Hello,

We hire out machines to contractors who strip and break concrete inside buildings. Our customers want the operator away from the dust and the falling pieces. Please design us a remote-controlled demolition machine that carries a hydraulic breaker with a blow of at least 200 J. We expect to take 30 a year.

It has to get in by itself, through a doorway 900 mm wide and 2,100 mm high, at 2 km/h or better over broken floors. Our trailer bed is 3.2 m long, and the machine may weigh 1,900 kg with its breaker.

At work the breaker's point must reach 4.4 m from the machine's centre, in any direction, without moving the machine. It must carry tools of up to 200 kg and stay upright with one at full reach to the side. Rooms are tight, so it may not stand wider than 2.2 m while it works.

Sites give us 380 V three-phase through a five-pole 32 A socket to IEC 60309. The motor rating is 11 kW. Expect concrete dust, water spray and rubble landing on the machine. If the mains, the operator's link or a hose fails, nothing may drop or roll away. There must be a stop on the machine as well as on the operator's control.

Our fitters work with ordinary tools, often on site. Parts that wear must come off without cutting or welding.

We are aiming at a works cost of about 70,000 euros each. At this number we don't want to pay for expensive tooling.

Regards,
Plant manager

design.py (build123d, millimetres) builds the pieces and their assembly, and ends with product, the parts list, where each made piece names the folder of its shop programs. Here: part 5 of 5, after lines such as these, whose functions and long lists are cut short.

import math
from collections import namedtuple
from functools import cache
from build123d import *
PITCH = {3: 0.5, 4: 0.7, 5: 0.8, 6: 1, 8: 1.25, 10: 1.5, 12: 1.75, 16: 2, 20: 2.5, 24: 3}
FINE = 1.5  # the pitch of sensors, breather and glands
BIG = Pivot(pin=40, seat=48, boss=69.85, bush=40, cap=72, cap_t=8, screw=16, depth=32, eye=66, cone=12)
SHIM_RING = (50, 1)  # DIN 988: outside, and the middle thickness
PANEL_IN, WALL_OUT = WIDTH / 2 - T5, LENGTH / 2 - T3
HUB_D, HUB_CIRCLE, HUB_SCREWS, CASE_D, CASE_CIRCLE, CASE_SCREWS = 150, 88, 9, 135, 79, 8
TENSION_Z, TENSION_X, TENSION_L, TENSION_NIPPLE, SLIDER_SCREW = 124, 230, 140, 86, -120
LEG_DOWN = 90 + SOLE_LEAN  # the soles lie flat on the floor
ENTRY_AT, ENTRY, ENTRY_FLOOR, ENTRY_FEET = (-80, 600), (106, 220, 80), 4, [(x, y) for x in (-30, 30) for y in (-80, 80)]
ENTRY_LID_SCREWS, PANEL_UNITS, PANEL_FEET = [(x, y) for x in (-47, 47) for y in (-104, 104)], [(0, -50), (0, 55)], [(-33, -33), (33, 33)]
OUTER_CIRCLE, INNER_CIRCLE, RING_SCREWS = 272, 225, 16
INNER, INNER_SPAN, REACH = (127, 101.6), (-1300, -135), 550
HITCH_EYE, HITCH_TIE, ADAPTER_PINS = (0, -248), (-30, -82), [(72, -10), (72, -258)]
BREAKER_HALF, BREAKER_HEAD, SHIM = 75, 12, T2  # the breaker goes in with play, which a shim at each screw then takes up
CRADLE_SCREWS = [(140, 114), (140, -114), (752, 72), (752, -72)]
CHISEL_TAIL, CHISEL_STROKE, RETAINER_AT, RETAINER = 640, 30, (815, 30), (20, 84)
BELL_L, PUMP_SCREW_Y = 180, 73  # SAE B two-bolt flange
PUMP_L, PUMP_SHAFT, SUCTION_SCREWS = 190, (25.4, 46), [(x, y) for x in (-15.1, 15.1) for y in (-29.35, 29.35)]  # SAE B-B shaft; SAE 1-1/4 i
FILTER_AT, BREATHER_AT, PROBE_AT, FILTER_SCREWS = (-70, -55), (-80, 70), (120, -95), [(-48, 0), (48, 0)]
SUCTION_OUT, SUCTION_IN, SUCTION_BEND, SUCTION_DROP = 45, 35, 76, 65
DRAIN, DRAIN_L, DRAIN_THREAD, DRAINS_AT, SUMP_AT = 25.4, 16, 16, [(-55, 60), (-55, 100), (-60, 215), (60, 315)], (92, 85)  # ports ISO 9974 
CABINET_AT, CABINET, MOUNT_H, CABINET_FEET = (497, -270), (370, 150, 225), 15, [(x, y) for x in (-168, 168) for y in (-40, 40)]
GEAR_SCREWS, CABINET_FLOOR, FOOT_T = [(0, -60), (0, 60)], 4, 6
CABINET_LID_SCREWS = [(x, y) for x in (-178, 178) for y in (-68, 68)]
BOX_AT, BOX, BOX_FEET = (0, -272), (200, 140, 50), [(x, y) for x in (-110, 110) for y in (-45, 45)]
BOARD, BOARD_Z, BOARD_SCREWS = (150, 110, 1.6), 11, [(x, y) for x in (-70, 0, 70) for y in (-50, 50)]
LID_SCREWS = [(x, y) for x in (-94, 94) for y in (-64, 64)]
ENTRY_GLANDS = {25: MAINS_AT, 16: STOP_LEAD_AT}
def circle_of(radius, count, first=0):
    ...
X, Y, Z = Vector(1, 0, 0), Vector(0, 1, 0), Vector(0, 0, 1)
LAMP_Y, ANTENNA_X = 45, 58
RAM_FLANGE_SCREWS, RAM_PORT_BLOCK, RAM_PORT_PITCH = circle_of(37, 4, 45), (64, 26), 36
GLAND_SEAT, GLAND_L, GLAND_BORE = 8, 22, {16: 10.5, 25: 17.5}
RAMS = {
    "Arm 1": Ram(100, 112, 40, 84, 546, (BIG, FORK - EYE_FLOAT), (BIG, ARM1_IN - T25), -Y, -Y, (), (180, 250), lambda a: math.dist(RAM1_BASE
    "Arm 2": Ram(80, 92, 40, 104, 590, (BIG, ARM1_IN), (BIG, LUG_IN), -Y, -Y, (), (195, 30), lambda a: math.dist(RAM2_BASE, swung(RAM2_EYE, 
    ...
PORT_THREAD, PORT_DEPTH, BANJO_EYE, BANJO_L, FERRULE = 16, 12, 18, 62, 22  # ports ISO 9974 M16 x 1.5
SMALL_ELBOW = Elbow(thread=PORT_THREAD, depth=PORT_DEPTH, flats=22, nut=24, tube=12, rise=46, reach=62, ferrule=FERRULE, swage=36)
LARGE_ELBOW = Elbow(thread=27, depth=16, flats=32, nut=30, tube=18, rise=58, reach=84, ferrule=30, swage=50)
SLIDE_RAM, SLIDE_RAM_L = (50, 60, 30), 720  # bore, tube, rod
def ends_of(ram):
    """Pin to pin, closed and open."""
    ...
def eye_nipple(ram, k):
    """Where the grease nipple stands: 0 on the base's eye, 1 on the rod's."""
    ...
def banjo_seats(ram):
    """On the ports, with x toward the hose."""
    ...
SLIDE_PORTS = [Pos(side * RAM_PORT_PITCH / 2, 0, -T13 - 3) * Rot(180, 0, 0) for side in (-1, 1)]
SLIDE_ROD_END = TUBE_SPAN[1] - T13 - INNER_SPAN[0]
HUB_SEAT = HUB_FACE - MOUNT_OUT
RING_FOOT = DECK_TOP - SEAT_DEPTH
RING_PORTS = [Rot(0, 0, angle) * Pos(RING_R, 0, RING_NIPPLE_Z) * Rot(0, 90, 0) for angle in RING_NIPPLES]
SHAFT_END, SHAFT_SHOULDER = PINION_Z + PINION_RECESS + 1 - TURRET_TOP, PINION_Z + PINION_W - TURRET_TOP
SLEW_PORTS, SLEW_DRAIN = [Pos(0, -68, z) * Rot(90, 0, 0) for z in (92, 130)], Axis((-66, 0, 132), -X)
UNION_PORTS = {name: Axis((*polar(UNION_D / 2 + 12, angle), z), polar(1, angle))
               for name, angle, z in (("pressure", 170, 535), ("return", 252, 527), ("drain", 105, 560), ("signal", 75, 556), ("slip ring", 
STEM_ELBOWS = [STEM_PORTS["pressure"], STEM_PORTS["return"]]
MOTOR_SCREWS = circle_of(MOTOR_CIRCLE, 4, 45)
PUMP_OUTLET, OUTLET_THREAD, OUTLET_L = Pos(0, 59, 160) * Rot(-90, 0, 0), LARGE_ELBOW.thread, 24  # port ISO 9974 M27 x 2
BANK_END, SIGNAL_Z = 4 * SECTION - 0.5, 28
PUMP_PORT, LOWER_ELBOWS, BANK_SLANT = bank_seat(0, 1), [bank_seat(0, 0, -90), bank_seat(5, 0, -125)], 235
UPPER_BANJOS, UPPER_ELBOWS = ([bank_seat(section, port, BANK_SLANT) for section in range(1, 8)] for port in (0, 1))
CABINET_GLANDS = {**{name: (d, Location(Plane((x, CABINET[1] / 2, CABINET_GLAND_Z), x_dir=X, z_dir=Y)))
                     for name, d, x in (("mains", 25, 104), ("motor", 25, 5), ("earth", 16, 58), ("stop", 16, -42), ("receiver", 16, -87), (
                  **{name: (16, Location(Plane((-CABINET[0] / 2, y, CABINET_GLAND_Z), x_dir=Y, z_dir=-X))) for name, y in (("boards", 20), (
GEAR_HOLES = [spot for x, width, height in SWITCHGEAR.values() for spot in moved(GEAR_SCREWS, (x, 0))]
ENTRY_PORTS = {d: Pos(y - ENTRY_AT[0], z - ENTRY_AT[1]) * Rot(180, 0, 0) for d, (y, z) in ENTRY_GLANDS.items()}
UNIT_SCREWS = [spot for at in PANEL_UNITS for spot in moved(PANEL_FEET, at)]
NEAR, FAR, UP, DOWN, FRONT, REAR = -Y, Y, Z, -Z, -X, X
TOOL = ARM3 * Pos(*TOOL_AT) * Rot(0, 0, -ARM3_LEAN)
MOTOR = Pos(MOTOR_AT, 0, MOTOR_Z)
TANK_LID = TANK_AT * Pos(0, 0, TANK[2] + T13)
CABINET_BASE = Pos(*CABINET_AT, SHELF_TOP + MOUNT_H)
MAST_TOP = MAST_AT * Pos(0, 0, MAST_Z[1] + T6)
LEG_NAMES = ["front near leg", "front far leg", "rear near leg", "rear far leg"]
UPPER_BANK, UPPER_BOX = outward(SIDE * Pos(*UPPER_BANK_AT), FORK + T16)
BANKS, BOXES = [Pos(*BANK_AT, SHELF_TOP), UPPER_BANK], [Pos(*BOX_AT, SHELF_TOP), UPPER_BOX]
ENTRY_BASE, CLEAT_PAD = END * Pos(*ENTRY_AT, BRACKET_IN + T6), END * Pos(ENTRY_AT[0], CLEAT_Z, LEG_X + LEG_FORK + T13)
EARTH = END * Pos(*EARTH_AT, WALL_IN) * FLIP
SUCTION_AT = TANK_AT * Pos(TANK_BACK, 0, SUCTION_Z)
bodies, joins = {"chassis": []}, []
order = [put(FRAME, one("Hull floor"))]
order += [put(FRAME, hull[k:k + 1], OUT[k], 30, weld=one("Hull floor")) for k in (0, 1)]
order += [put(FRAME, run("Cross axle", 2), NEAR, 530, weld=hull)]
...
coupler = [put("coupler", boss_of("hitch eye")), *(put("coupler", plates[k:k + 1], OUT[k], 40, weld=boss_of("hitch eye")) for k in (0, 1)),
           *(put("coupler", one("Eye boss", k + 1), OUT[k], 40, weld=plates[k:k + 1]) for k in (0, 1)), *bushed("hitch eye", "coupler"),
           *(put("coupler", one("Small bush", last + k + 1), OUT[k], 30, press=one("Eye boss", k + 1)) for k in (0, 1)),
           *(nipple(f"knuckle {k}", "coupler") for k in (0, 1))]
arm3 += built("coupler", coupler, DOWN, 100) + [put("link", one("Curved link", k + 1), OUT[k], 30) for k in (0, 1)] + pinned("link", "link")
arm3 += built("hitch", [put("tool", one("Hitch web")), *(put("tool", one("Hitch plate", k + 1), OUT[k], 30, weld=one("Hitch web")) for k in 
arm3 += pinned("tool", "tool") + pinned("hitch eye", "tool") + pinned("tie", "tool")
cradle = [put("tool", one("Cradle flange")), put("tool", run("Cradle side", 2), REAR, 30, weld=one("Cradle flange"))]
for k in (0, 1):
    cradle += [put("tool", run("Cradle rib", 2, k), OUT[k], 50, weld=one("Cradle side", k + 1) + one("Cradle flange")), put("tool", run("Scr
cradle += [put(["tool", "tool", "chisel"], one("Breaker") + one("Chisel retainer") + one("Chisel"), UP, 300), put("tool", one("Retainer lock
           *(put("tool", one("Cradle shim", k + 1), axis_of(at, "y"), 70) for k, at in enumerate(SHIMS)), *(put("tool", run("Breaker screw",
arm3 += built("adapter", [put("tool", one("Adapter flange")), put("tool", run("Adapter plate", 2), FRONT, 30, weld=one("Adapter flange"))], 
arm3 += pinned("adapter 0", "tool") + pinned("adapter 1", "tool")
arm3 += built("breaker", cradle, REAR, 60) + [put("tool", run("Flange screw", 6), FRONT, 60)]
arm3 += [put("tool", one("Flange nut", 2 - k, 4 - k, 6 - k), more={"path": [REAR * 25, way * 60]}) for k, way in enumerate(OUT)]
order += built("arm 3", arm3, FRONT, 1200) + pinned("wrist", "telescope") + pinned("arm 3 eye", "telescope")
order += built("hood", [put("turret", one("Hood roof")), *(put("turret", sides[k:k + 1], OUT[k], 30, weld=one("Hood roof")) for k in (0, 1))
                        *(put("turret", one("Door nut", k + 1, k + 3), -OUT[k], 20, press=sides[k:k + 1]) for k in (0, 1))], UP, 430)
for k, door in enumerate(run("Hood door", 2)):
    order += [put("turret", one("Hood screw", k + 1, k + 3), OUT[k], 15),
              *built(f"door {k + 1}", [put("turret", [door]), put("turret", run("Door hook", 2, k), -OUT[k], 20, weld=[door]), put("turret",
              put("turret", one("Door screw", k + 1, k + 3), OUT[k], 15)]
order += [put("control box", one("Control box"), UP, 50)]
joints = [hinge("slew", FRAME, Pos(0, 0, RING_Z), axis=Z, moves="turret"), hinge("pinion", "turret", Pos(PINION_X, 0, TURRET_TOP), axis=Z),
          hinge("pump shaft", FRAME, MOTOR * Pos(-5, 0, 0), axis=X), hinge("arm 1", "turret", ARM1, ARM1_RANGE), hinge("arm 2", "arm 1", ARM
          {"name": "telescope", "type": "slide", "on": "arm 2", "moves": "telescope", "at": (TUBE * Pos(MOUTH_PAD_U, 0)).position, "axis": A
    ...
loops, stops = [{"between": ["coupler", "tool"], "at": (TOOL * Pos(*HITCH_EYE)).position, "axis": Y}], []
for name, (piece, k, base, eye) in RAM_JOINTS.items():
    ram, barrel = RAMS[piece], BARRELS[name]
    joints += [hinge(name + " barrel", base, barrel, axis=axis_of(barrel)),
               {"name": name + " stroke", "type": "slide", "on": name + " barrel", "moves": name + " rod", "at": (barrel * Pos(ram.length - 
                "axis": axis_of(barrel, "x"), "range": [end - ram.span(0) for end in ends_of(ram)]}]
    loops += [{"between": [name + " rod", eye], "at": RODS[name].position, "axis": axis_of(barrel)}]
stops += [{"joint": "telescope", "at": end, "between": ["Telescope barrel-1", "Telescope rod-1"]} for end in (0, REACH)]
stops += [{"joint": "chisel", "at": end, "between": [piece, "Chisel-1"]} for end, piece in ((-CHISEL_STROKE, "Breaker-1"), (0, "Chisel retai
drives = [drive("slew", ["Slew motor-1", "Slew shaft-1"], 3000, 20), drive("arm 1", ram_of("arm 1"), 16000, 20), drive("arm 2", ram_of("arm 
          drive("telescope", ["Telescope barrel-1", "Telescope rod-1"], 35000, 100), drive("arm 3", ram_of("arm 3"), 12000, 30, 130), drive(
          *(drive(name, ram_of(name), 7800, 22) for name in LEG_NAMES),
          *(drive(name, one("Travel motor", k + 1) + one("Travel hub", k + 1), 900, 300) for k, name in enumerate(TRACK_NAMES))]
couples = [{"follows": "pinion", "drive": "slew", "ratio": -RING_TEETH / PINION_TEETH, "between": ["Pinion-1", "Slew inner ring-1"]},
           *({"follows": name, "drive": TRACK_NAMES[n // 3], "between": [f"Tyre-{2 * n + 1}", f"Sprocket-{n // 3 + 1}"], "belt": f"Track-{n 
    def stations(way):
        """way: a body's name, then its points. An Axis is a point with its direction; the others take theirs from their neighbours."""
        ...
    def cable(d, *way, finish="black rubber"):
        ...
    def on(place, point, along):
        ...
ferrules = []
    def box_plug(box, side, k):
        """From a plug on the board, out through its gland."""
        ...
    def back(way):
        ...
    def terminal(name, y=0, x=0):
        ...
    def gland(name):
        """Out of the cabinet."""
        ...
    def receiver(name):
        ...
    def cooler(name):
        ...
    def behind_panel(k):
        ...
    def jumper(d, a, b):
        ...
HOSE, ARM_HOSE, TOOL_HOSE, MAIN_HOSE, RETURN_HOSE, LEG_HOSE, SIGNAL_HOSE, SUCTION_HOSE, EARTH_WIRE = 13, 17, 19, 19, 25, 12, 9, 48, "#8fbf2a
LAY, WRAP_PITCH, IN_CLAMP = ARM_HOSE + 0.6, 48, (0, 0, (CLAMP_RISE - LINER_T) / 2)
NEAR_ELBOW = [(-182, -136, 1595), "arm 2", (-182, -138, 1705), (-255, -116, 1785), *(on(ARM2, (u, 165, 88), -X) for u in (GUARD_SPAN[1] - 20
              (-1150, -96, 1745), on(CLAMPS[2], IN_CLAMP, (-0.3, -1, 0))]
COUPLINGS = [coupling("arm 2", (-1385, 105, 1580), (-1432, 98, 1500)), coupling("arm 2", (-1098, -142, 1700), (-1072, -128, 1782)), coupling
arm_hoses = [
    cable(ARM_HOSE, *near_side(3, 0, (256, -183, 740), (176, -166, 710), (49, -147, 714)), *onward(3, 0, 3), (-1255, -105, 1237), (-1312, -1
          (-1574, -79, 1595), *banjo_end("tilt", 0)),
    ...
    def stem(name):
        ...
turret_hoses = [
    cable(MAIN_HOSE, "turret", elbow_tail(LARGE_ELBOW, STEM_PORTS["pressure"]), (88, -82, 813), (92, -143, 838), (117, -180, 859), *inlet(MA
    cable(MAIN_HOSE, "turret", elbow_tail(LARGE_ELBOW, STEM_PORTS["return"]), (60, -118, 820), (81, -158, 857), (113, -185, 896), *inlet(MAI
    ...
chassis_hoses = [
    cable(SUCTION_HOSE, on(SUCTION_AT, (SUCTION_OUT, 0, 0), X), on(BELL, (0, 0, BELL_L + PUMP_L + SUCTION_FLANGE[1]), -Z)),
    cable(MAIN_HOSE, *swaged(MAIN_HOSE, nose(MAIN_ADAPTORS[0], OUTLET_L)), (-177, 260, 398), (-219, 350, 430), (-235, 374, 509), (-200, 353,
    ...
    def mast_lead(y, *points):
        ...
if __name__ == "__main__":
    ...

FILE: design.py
    # Rails: 380 V 3-phase, 32 A, from the inlet and its reversing main switch through the 25 A circuit breaker: contactor and soft starter to the motor (22 A),
    # phase monitor, power supply. The earth terminal joins the supply's earth to chassis, cabinet, lid and motor; the site's board has the 30 mA trip.
    # 24 V, 20 A, from the power supply to three fuses. 2 A: safety relay, receiver, coils of contactor and valve relay, soft starter's control. 7.5 A: the cooler's fan (4.2 A).
    # 10 A: over the valve relay's two 16 A contacts in series to the lower board (7.5 A fuse), and on through a 5 A fuse and the slip ring to the upper.
    # Lower board: 12 chassis coils (0.7 A each), work light (0.75 A), oil temperature and pressure. Upper board: 13 slew, arm and breaker coils;
    # its other plugs are spare and their glands blanked. Six coils at most work at a time, which is 5.2 A in all. Boards and receiver share one CAN bus.
    # The stop button and the receiver's stop relay open the safety relay, which drops contactor and valve relay; the spools centre, and the load-holding
    # valves and spring brakes hold every axis. The machine is started only from the control box, by two buttons in turn. Reset pulses the receiver's reset relay,
    # which closes the safety relay if the joysticks are centred and contactor and valve relay have both dropped; so too after a loss of radio or mains. No pump runs yet.
    # The motor button then sets the receiver's motor relay, which gives the soft starter its run signal over the contactor's auxiliary contact. A second press or any stop clears it.
    # The contactor's coil lies behind the phase monitor's contact: with the wrong phase order the pump stays still until the main switch is turned over.
    # The winding's thermistors trip the soft starter. The entry box is earthed from the inlet; glands grip the mains lead there and at the cabinet.
    def from_entry(d):
        """Out of the entry box's gland, under the duct and through the rear wall."""
        return [*(on(ENTRY_BASE * ENTRY_PORTS[d], (0, 0, z), Z) for z in (-GLAND_SEAT, GLAND_L)), Axis((WALL_OUT, *ENTRY_GLANDS[d]), FRONT)]

    MAINS_WAY = [Axis(behind_panel(0).position, (-1, -0.3, 0.4)), *from_entry(25), (622, -110, 534), *back(gland("mains"))]
    MOTOR_WAY = [*gland("motor"), (511, -85, 560), Axis((475, -45, 580), (-1, 0.5, 0))]
    leads = [
        cable(17, *MAINS_WAY, Axis(terminal("Circuit breaker").position, (0, -1, -2))), cable(15, Axis(terminal("Soft starter").position, (0, 1, 1.5)), *MOTOR_WAY),
        # the earth cores of these two cables
        cable(5, *MAINS_WAY, on(CABINET_BASE, (144, 44, 135), (0.3, -0.3, -1)), terminal("Earth terminal", 40).reverse(), finish=EARTH_WIRE),
        cable(5, terminal("Earth terminal", -28), on(CABINET_BASE, (144, -20, 165), (-0.5, 0.3, 1)), on(CABINET_BASE, (55, 8, 200), -X), *MOTOR_WAY, finish=EARTH_WIRE),
        cable(5, terminal("Earth terminal", 28), on(CABINET_BASE, (143, 22, 150), (-0.5, 0, 1)), on(CABINET_BASE, (85, 22, 180), -X), *gland("earth"), (575, -146, 540), (630, -146, 590),
              on(EARTH, (0, -7, 4), Y), finish=EARTH_WIRE),
        cable(5, terminal("Earth terminal", -40), on(CABINET_BASE, (152, -30, 140), Z), on(CABINET_BASE, (115, -20, CABINET[2]), (-1, 0, 1)), finish=EARTH_WIRE),
        jumper(10, terminal("Circuit breaker", -36, 14), terminal("Contactor", -42, -6)), jumper(10, terminal("Contactor", -30, 4), terminal("Soft starter", -36, -12)),
        cable(5, terminal("Circuit breaker", -14), on(CABINET_BASE, (58, -14, 175), -X), terminal("Phase monitor", -14).reverse()),
        jumper(6, terminal("Phase monitor", -44), terminal("Power supply", -36)), jumper(5, terminal("Power supply", 12), terminal("Fuse block", 12)),
        jumper(4, terminal("Fuse block", -12), terminal("Safety relay", -12)), jumper(5, terminal("Fuse block", -44), terminal("Valve relay", -28)),
        jumper(5, terminal("Safety relay", 12), terminal("Valve relay", -12)), jumper(4, terminal("Safety relay", -44), terminal("Phase monitor", -28)),
        jumper(5, terminal("Phase monitor", 12), terminal("Contactor", 12)), jumper(5, terminal("Contactor", 38), terminal("Soft starter", 38, 8)),
        cable(5, terminal("Soft starter", 30, -14), on(CABINET_BASE, (-20, 10, 196), -X), on(CABINET_BASE, (-105, 20, 185), (-1, 0.3, -0.3)), *gland("thermistor"), (367, -125, 530), on(MOTOR, (182, -70, 165), Y)),
        cable(8, behind_panel(1), (835, -78, 645), *from_entry(16), (631, -63, 581), (549, -85, 588), (476, -118, 535), *back(gland("stop")), terminal("Safety relay", 40, 5).reverse()),
        # twelve cores: supply, both stop channels, reset, and the motor relay, whose pair goes on to the soft starter
        cable(10, terminal("Safety relay", 32, -5), *gland("receiver"), (446, -101, 549), (504, -48, 595), (528, 52, 583), (496, 166, 489), (469, 257, 453), receiver("supply").reverse()),
        jumper(4, terminal("Safety relay", 26, 6), terminal("Soft starter", 42, -14)),
        cable(10, terminal("Valve relay", 28), on(CABINET_BASE, (-85, 24, 158), (-1, 0, 0.5)), *gland("boards"), (250, -262, 478), (190, -294, 372), *back(box_plug(0, 1, 0))),
        cable(6, terminal("Fuse block", -28), on(CABINET_BASE, (-95, -26, 155), (-1, 0, 1)), *gland("fan"), (200, -305, 470), (90, -320, 410), (-120, -318, 405), (-260, -270, 400), (-380, -237, 432), cooler("fan").reverse()),
        cable(8, *box_plug(0, 1, 1), (181, -245, 392), (157, -183, 495), (126, -76, 556), (133, 81, 551), (163, 193, 502), (254, 272, 416), receiver("bus").reverse()),
        cable(12, *box_plug(0, -1, 1), (-171, -245, 353), (-171, -166, 379), (-195, -66, 347), (-191, 67, 341), (-174, 157, 384), (-187, 235, 382), on(BANKS[0], (-BANK_END - 12, 0, 60), X)),
        cable(9, *box_plug(0, -1, 2), (-174, -209, 393), (-91, -181, 451), (7, -149, 498), UNION_PORTS["slip ring"].reverse()),
        cable(5, *box_plug(0, -1, 0), (-260, -285, 420), (-345, -240, 560), (-370, -170, 615), on(TANK_LID * Pos(*PROBE_AT), (0, -8, 30), Y)),
        cable(5, *box_plug(0, 1, 2), (150, -186, 368), (137, -173, 480), (112, -72, 570), (111, 79, 566), (159, 181, 496), (223, 237, 424), on(BANKS[0], (BANK_END + 48, 0, 60), -X)),
        cable(6, *mast_lead(-4, *box_plug(0, 1, 2), (175, -245, 377), (175, -173, 482), (239, -136, 558), (360, -119, 582), (498, -87, 597), (626, -19, 579)), (903, -26, 920), (945, -34, 970), (1025, -25, 990), (1040, -22, 1060),
              on(MAST_TOP, (39, -20, 70), (-1, 0, 0.3))),
        cable(5, *mast_lead(4, receiver("aerial"), (525, 204, 498), (558, 107, 562), (626, 25, 574)), (903, 26, 905), (945, 30, 935), (980, 10, 965), on(MAST_TOP, (ANTENNA_X, 0, -10), Z)),
        cable(9, "turret", stem("slip ring"), (10, 11, 808), (70, 70, 850), (153, 136, 898), (259, 178, 933), (443, 219, 946), (538, 172, 931), *back(box_plug(1, 1, 0))),
        cable(12, "turret", *box_plug(1, -1, 1), (151, 99, 881), (83, 42, 860), (72, -52, 858), (129, -129, 880), on(UPPER_BANK, (-BANK_END - 12, 0, 60), X)),
    ]
    tie_body, tie_at, tie_way = stations(["arm 2", *NEAR_ELBOW[2:5]])[1]
    tie_ring = [Y.rotate(Axis((0, 0, 0), tie_way), 45 + 90 * k) for k in range(5)]
    tie = cable(4, tie_body, *(Axis(Vector(tie_at) + out * (LAY / 2 ** 0.5 + ARM_HOSE / 2 + 1), Vector(tie_way).cross(out)) for out in tie_ring), finish="white plastic")  # round the bundle at the elbow
    sleeves = [cable(28, *way, finish="zinc steel") for way in COUPLINGS]
    cables = arm_hoses + turret_hoses + chassis_hoses + leads + sleeves + ferrules + [tie]

    # ------------------------------------------------------------ pieces

    GREEN, BLACK, GREY, ORANGE, YELLOW, BROWN = "#1f9d58 paint", "#26262a paint", "#b4b7ab paint", "#e2920f paint", "#a9851c paint", "#6b4a3c paint"
    S355 = "structural steel S355"

    def made(material, finish, *names):
        return {name: {"folder": name.lower().replace(" 1 ", "1_").replace(" 2 ", "2_").replace(" 3 ", "3_").replace(" ", "_"), "material": material, "finish": finish} for name in names}

    def standard(code, *names):
        return {name: {"bought": code} for name in names}

    def unit(text, finish, grams, threads=(), material="steel"):
        return {"bought": text, "finish": finish, "material": material, "grams": grams, **({"threads": list(threads)} if threads else {})}

    def tapped(d, spots, z0, z1):
        return [{"male": False, "d": d, "pitch": PITCH[d], "from": [x, y, z0], "to": [x, y, z1]} for x, y in spots]

    def stud(d, length, pitch=None):
        return [{"male": True, "d": d, "pitch": pitch or PITCH[d], "from": [0, 0, 0], "to": [0, 0, -length]}]

    def port(d, place, depth, pitch=FINE):
        return {"male": False, "d": d, "pitch": pitch, "from": place.position, "to": (place * Pos(0, 0, -depth)).position}

    def ports(size, places):
        return [port(size.thread, at, size.depth + 1, 2 if size is LARGE_ELBOW else FINE) for at in places]

    def ram_pieces(name, finish, barrel, rod):
        ram = RAMS[name]
        text = f"hydraulic cylinder {ram.bore}/{ram.rod} x {round(ends_of(ram)[1] - ends_of(ram)[0])}, 200 bar, with bushed eyes and load-holding valve" + (" set to 130 bar" if name in ("Arm 3", "Tilt") else "")
        base, eye = ([port(6, eye_nipple(ram, k), 10, PITCH[6])] for k in (0, 1))
        base += [port(PORT_THREAD, seat, PORT_DEPTH + 3) for seat in banjo_seats(ram)]
        return {name + " barrel": unit(text, finish, barrel, base), name + " rod": unit(text, "chrome", rod, eye)}

    TRAVEL = "hydraulic travel drive: piston motor 10 cm3, planetary gearbox 37:1, spring brake 900 N m"
    RING = "four-point ball slewing ring 580, inner teeth m5 z80, with spigots and NBR seals"
    SLEW = "hydraulic orbital wheel motor 315 cm3 with spring brake 800 N m, shuttle valve, case drain, taper roller bearings for 30 kN and spline 8 x 42 x 48"
    UNION = "hydraulic rotary union, four ways 250 bar, with slip ring 6 x 10 A"
    SLIDE = f"hydraulic cylinder {SLIDE_RAM[0]}/{SLIDE_RAM[2]} x {REACH}, 200 bar, rear flange, with load-holding valve"
    INDUCTION, PUMP = "induction motor IEC 160M B35, 380 V, 11 kW, 1460 rpm, 22 A, with thermistors", "load-sensing axial piston pump 28 cm3 with power limiter, SAE B-B, 40 l/min, 200 bar"
    BREAKER = "hydraulic breaker 250 J, 35 l/min, 150 bar, with 50 mm moil point"
    ROLLER, VALVES = "sealed spherical roller bearing 22205, 25 x 52 x 23, C0 44 kN", "load-sensing proportional valve bank, 45 l/min, coils 24 V 0.7 A: inlet with relief, six spools with port reliefs"
    pieces = {
        **made(S355, BLACK, "Hull floor", "Belly guard", "Belly rib", "Motor rail", "Near shelf", "Far shelf", "Deck rib", "Deck bar", "Deck", "Deck cover", "Mast", "Mast top", "Mast panel", "Entry cheek", "Entry duct", "Cleat pad", "Union driver", "Adapter plate", "Adapter flange", "Tank floor", "Tank front", "Tank back", "Suction pipe", "Drain spigot", "Tank lid"),
        **made(S355, GREEN, "Front wall", "Rear wall", "Near panel", "Far panel", "Hatch tab", "Hatch", "Turret plate", "Turret cheek", "Turret tray", "Hood lug", "Near hood", "Far hood", "Hood roof", "Hood door", "Door hook",
               "Arm 1 side", "Arm 1 doubler", "Arm 1 back", "Arm 1 shin", "Arm 1 brow", "Main boss", "Upper tube half", "Lower tube half", "Mouth collar", "Tube end", "Arm 2 cheek", "Cylinder lug", "Spine side", "Spine top", "Hose guard"),
        **made(S355, YELLOW, "Hull side", "Cross axle", "Front sleeve", "Rear sleeve", "Beam side", "Beam sole", "Beam top", "Tension stop", "Motor spacer", "Motor plate", "Idler slider", "Wheel housing"),
        **made(S355, BROWN, "Bracket plate", "Bracket web", "Leg side", "Lower leg cover", "Upper leg cover", "Foot", "Heel strip", "Leg boss"),
        **made(S355, GREY, "Inner tube", "Bulkhead", "Head plate", "Arm 3 tube", "Hose strap", "Arm 3 head", "Arm 3 doubler", "Arm 3 foot", "Wrist boss", "Link boss", "Eye boss", "Curved link", "Coupler plate", "Hitch plate", "Hitch web"),
        **made(S355, ORANGE, "Cradle flange", "Cradle side", "Cradle rib", "Screw guard"),
        **made(S355, "zinc steel", "Hose clamp", "Clamp spacer", "Large cap", "Small cap", "Pinion washer", "Drive drum", "Fixed carrier", "Adjusting carrier", "Carrier shim", "Wiper plate", "Cradle shim"),
        "Hub cap": made(S355, "zinc steel", "Small cap")["Small cap"],
        **made("wear steel 450 HB", BLACK, "Sprocket"),
        **made("alloy steel 42CrMo4", "steel", "Main pin", "Elbow pin", "Arm pin", "Lug pin", "Link pin", "Short pin", "Adapter pin", "Leg pin", "Foot pin", "Large cone", "Small cone", "Wheel axle"),
        **made("phosphor bronze", "bronze", "Large bush", "Small bush"),
        **made("case-hardening steel 16MnCr5", "steel", "Pinion"),
        **made("aluminium A356", "aluminium", "Road wheel"),
        **made("rubber NR", "black rubber", "Tyre"),
        **made("rubber NBR", "black rubber", "Wiper", "Clamp liner"),
        **made("acetal (POM)", "black plastic", "Wear pad"),
        **made("FR4", "green", "Valve driver board"),
        **standard("ISO7380 M6x12", "Hatch screw"), **standard("ISO7380 M6x10", "Cover screw", "Guard screw", "Door screw"), **standard("ISO7380 M6x16", "Wiper screw"), **standard("ISO7380 M8x20", "Carrier screw"),
        **standard("ISO10642 M12x45", "Deck screw"), **standard("ISO10642 M6x12", "Pad screw", "Heel screw"), **standard("CLINCH M6", "Door nut"),
        **standard("ISO4762 M3x6", "Board screw"), **standard("ISO4762 M4x8", "Switchgear screw", "Lid screw"), **standard("ISO4762 M6x10", "Entry screw"), **standard("ISO4762 M6x12", "Mounting screw", "Light screw"),
        **standard("ISO4762 M10x30", "Suction screw"), **standard("ISO4762 M10x80", "Drum screw"), **standard("ISO4762 M20x45", "Breaker screw"),
        **standard("ISO4017 M6x10", "Earth screw"), **standard("ISO4017 M6x16", "Tank cover screw"), **standard("ISO4017 M6x55", "Clamp screw"),
        **standard("ISO4017 M8x12", "Tank screw", "Hood screw", "Cleat screw"), **standard("ISO4017 M8x16", "Belly screw"), **standard("ISO4017 M8x20", "Filter screw", "Driver screw", "Pinion screw"),
        **standard("ISO4017 M10x30", "Travel motor screw", "Union screw"),
        **standard("ISO4017 M12x25", "Hub screw", "Small cap screw", "Rail screw"), **standard("ISO4017 M12x30", "Telescope screw"),
        **standard("ISO4017 M12x35", "Slider screw", "Pump screw", "Motor screw", "Slew motor screw"), **standard("ISO4017 M12x45", "Inner ring screw"), **standard("ISO4017 M12x70", "Outer ring screw"),
        **standard("ISO4017 M16x35", "Large cap screw"), **standard("ISO4017 M16x40", "Bell screw", "Rod screw"), **standard("ISO4017 M16x60", "Flange screw"), **standard("ISO7040 M16", "Flange nut"),
        "Bearing outer ring": unit(ROLLER, "steel", 190), "Bearing inner ring": unit(ROLLER, "steel", 70),  # greased for life
        "Pivot shim": unit(f"shim ring DIN 988 {BIG.pin} x {SHIM_RING[0]} x {SHIM_RING[1]}, thickness chosen at assembly", "steel", 5.5),  # greased with its pivot
        "Grease nipple": unit("grease nipple DIN 71412 A M6", "zinc steel", 4, stud(6, 5.5)),
        "Banjo fitting": unit("banjo hose end M16 x 1.5 with hollow bolt and seals, 250 bar", "zinc steel", 170, stud(PORT_THREAD, PORT_DEPTH, FINE)),
        "Small elbow": unit("hose end 90 degrees, 12L, on adaptor M16 x 1.5 with seal, 315 bar", "zinc steel", 190, stud(SMALL_ELBOW.thread, SMALL_ELBOW.depth, FINE)),
        "Large elbow": unit("hose end 90 degrees, 18L, on adaptor M27 x 2 with seal, 315 bar", "zinc steel", 460, stud(LARGE_ELBOW.thread, LARGE_ELBOW.depth, 2)),
        "Hose adaptor": unit("hose adaptor M16 x 1.5 with seal, to 10L, 315 bar", "zinc steel", 45, stud(PORT_THREAD, PORT_DEPTH, FINE)),
        **ram_pieces("Arm 1", BLACK, 18000, 9500), **ram_pieces("Arm 2", "#d3d6d6 paint", 14000, 8500), **ram_pieces("Arm 3", BLACK, 9000, 7000),
        **ram_pieces("Tilt", BLACK, 9000, 6500), **ram_pieces("Leg", BLACK, 7500, 4800),
        "Telescope barrel": unit(SLIDE, BLACK, 7000, tapped(12, RAM_FLANGE_SCREWS, 0, 18) + ports(SMALL_ELBOW, SLIDE_PORTS)),
        "Telescope rod": unit(SLIDE, "chrome", 6500, tapped(16, [(0, 0)], SLIDE_ROD_END, SLIDE_ROD_END - 34)),
        "Breaker": unit(BREAKER, "#3b302c paint", 82000, [row for way in (1, -1) for row in tapped(20, CRADLE_SCREWS, way * BREAKER_HALF, way * (BREAKER_HALF - 45))]),
        "Chisel": unit(BREAKER, "blackened steel", 7300), "Chisel retainer": unit(BREAKER, "blackened steel", 210), "Retainer lock": unit("spring pin ISO 8752 6 x 90", "blackened steel", 13),
        "Track": unit("rubber track 180 x 72 x 40 with steel cords and cores", "black rubber", 22000, material="rubber"),
        "Track tensioner": unit("grease tensioning cylinder 30 x 60 with relief valve", "zinc steel", 800, [port(6, Pos(0, 18, TENSION_NIPPLE) * Rot(-90, 0, 0), 8, PITCH[6])]),
        "Travel motor": unit(TRAVEL, BLACK, 10000, tapped(10, circle_of(CASE_CIRCLE, CASE_SCREWS), 0, 14)),
        "Travel hub": unit(TRAVEL, "#6d8aa3 paint", 8000, tapped(10, circle_of(HUB_CIRCLE, HUB_SCREWS), HUB_SEAT, HUB_SEAT - 20)),
        "Slew inner ring": unit(RING, "#4a3a34 paint", 24000, tapped(12, circle_of(INNER_CIRCLE, RING_SCREWS), RING_FOOT, RING_FOOT + 34)),
        "Slew outer ring": unit(RING, "#4a3a34 paint", 24000, [port(6, at, 10, PITCH[6]) for at in RING_PORTS]),
        "Slew motor": unit(SLEW, BLACK, 13500, ports(SMALL_ELBOW, SLEW_PORTS)), "Slew shaft": unit(SLEW, "steel", 2900, tapped(8, [(0, 0)], SHAFT_END, SHAFT_END + 20)),
        "Rotary union": unit(UNION, BLACK, 7000), "Union stem": unit(UNION, "steel", 9000, ports(LARGE_ELBOW, STEM_ELBOWS)),
        "Stem seal": unit("V-ring 90, NBR", "black rubber", 14, material="rubber"),
        "Electric motor": unit(INDUCTION, "#3f6f95 paint", 64000), "Motor shaft": unit(INDUCTION, "steel", 24000),
        "Coupling": unit("jaw coupling size 42, bores 42 and 25.4, keyed", "steel", 3500),
        "Bell housing": unit("bell housing 350, IEC 160 to SAE B", "aluminium", 5500, tapped(16, MOTOR_SCREWS, 0, 26) + tapped(12, [(0, -PUMP_SCREW_Y), (0, PUMP_SCREW_Y)], BELL_L, BELL_L - 22), "aluminium"),
        "Pump": unit(PUMP, BLACK, 13000, tapped(10, SUCTION_SCREWS, PUMP_L, PUMP_L - 18) + [port(OUTLET_THREAD, PUMP_OUTLET, 17, 2)]), "Pump shaft": unit(PUMP, "steel", 3000),
        "Suction flange": unit("suction flange SAE 1-1/4 with O-ring and hose stub 38", "zinc steel", 520),
        "Pressure adaptor": unit("hose adaptor M27 x 2 with seal, to 18L, 315 bar", "zinc steel", 150, stud(OUTLET_THREAD, 16, 2)),
        "Drain adaptor": unit("hose adaptor M16 x 1.5 with seal, to 10L", "zinc steel", 45, stud(DRAIN_THREAD, 12, FINE)),
        "Drain plug": unit("magnetic drain plug M16 x 1.5 with seal", "zinc steel", 42, stud(DRAIN_THREAD, 12, FINE)),
        "Tank cover": unit("tank cleaning cover 170 with NBR gasket", "aluminium", 360, material="aluminium"),
        "Grommet": unit("rubber grommet 25 for hole 32, wall 6", "black rubber", 6, material="rubber"),
        "Return filter": unit("tank-top return filter 60 l/min, 10 micron", "aluminium", 1200, material="aluminium"),
        "Breather": unit("filler breather M24 x 1.5 with seal and dipstick", "black plastic", 120, stud(24, 12, FINE), "PA6"),
        "Temperature sensor": unit("oil temperature sensor M12 x 1.5 with seal, 10 k thermistor", "brass", 70, stud(12, 12, FINE), "brass"),
        "Pressure sensor": unit("pressure sensor M12 x 1.5 with seal, 250 bar, 0.5 to 4.5 V", "steel", 80, stud(12, 10, FINE)),
        "Oil cooler": unit("oil cooler 7 kW with bypass, thermostat and fan 24 V 100 W", BLACK, 10500, material="aluminium"),
        "Valve bank": unit(VALVES + ", carry-over plate", "#3a3d40 paint", 18000, [port(12, Pos(BANK_END, 0, 60) * Rot(0, 90, 0), 14)] + ports(LARGE_ELBOW, [PUMP_PORT, *LOWER_ELBOWS])),
        "Turret valve bank": unit(VALVES + ", breaker section with free return", "#3a3d40 paint", 19000, ports(SMALL_ELBOW, UPPER_BANJOS + UPPER_ELBOWS)),

        "Radio receiver": unit("radio control receiver 24 V, CAN, with two-channel stop relay, reset relay and motor relay", "#e2b10f plastic", 900, material="PA6"),
        "Control box": unit("radio control transmitter with two joysticks, buttons for stop, reset and motor, and guard", "black plastic", 2300, material="PA6"),
        "Aerial": unit("stub aerial 433 MHz, M6 foot", "black plastic", 40, stud(6, 8), "PA6"),
        "Warning sign": unit("self-adhesive warning sign 200 x 100: stay well clear of the arm's reach while the motor runs", "yellow plastic", 24, material="PC"),
        "Work light": unit("LED work light 24 V 18 W", "#8d949b paint", 450, material="aluminium"),
        "Power inlet": unit("appliance inlet IEC 60309 32 A 380 V 3P+N+E with reversing main switch 1-0-2", "red plastic", 450, material="PA6"),
        "Emergency stop button": unit("emergency stop button 40 mm in housing, 2 NC, 24 V 6 A", "red plastic", 200, material="PC"),
        "Entry box": unit("die-cast enclosure 106 x 220 x 83, IP66, with earth screw and sealing washers", "#8d949b paint", 620,
                          tapped(4, ENTRY_LID_SCREWS, ENTRY[2], ENTRY[2] - 10) + [port(d, at, GLAND_SEAT) for d, at in ENTRY_PORTS.items()], "aluminium"),
        "Entry lid": unit("gasketed lid for die-cast enclosure 106 x 220, cut out for inlet and button", "#8d949b paint", 190, tapped(6, UNIT_SCREWS, 3, -5), "aluminium"),
        "Cable cleat": unit("cable cleat with rubber jaws for 18 to 26 mm", "aluminium", 230, material="aluminium"),
        "Driver box": unit("die-cast enclosure 200 x 140 x 53, IP66, with glands", "#8d949b paint", 650, tapped(3, BOARD_SCREWS, BOARD_Z, BOARD_Z - 7) + tapped(4, LID_SCREWS, BOX[2], BOX[2] - 10), "aluminium"),
        "Driver box lid": unit("gasketed lid for die-cast enclosure 200 x 140", "#8d949b paint", 230, material="aluminium"),
        "Cabinet": unit("steel enclosure 370 x 150 x 228, IP65, with mounting plate", "#c9ccc8 paint", 4800,
                        tapped(4, GEAR_HOLES, CABINET_FLOOR, 0) + tapped(4, CABINET_LID_SCREWS, CABINET[2], CABINET[2] - 10) + [port(d, at, GLAND_SEAT) for d, at in CABINET_GLANDS.values()]),
        "Large gland": unit("cable gland M25 x 1.5 for 11 to 17 mm", "grey plastic", 25, stud(25, GLAND_SEAT, FINE), "PA6"),
        "Small gland": unit("cable gland M16 x 1.5 for 5 to 10 mm", "grey plastic", 10, stud(16, GLAND_SEAT, FINE), "PA6"),
        "Earth washer": unit("toothed contact washer M6", "zinc steel", 2), "Earth lug": unit("cable lug 6 mm2 for M6", "copper", 1.7, material="copper"),
        "Earth terminal": unit("earth terminal block 10 mm2, four ways", "green plastic", 60, material="PA6"),
        "Circuit breaker": unit("three-pole circuit breaker 380 V 25 A", "grey plastic", 380, material="PA6"),
        "Cabinet lid": unit("gasketed lid for steel enclosure 370 x 150", "#c9ccc8 paint", 950),
        "Cabinet mount": unit("vibration mount 25 x 15, M6 stud and M6 thread", "black rubber", 25, stud(6, 8) + tapped(6, [(0, 0)], MOUNT_H, 4), "rubber"),
        "Contactor": unit("contactor 380 V 32 A with overload relay and auxiliary contacts, coil 24 V", "dark grey plastic", 750, material="PA6"),
        "Soft starter": unit("soft starter 380 V 11 kW 25 A with thermistor input, control 24 V", "dark grey plastic", 800, material="PA6"),
        "Phase monitor": unit("phase monitor relay 380 V", "grey plastic", 140, material="PA6"),
        "Safety relay": unit("safety relay 24 V with monitored start, 3 contacts 8 A", "yellow plastic", 200, material="PA6"),
        "Valve relay": unit("force-guided power relay 24 V, 2 contacts 16 A", "grey plastic", 130, material="PA6"),
        "Fuse block": unit("fuse block 24 V with fuses 2 A, 7.5 A and 10 A", "grey plastic", 70, material="PA6"),
        "Power supply": unit("power supply 380 V to 24 V 20 A, fused", "aluminium", 1200, material="aluminium"),
    }

    poised = {"arm 1": 13, "arm 2": -3, "arm 3": 33, "tilt": 47}
    product = {
        "name": "DMX520 tracked demolition robot with hydraulic breaker",
        "yearly": 30,
        "pieces": pieces, "bodies": bodies, "joins": joins, "joints": joints, "loops": loops, "stops": stops, "couples": couples, "drives": drives, "cables": cables, "order": order,
        "tools": [{"on": "Hitch plate-1", "at": (TOOL * Pos(*ADAPTER_PINS[0])).position, "payload_kg": 200}],
        "digs": ["Chisel-1"],
        "show": [{"move": dict.fromkeys(TRACK_NAMES, 180), "seconds": 0.8},
                 {"move": {**dict.fromkeys(LEG_NAMES, LEG_DOWN), "arm 1": 16, "arm 2": 16, "telescope": 300}, "seconds": 1.2},
                 {"move": {"slew": 35, "arm 1": 24, "arm 2": 14, "arm 3": 58, "tilt": 8}, "seconds": 1.2},
                 {"move": {"slew": -20, "telescope": 100, **poised}, "seconds": 1.4}, *({"move": {"chisel": at}, "seconds": 0.1} for at in (-CHISEL_STROKE, 0) * 7)],
        "spec": {"grams": 1570000, "volts": 380, "watts": 11000,  # the mass is an estimate: 1400 kg and the tool
                 "flows": [{"of": "hydraulic oil", "bar": 0.2, "bore": 30, "out": (SUCTION_AT * Pos(SUCTION_OUT - 3, 0, 0)).position,
                            "in": (SUCTION_AT * Pos(-SUCTION_IN - SUCTION_BEND, 0, 3 - SUCTION_BEND - SUCTION_DROP)).position}]},
    }
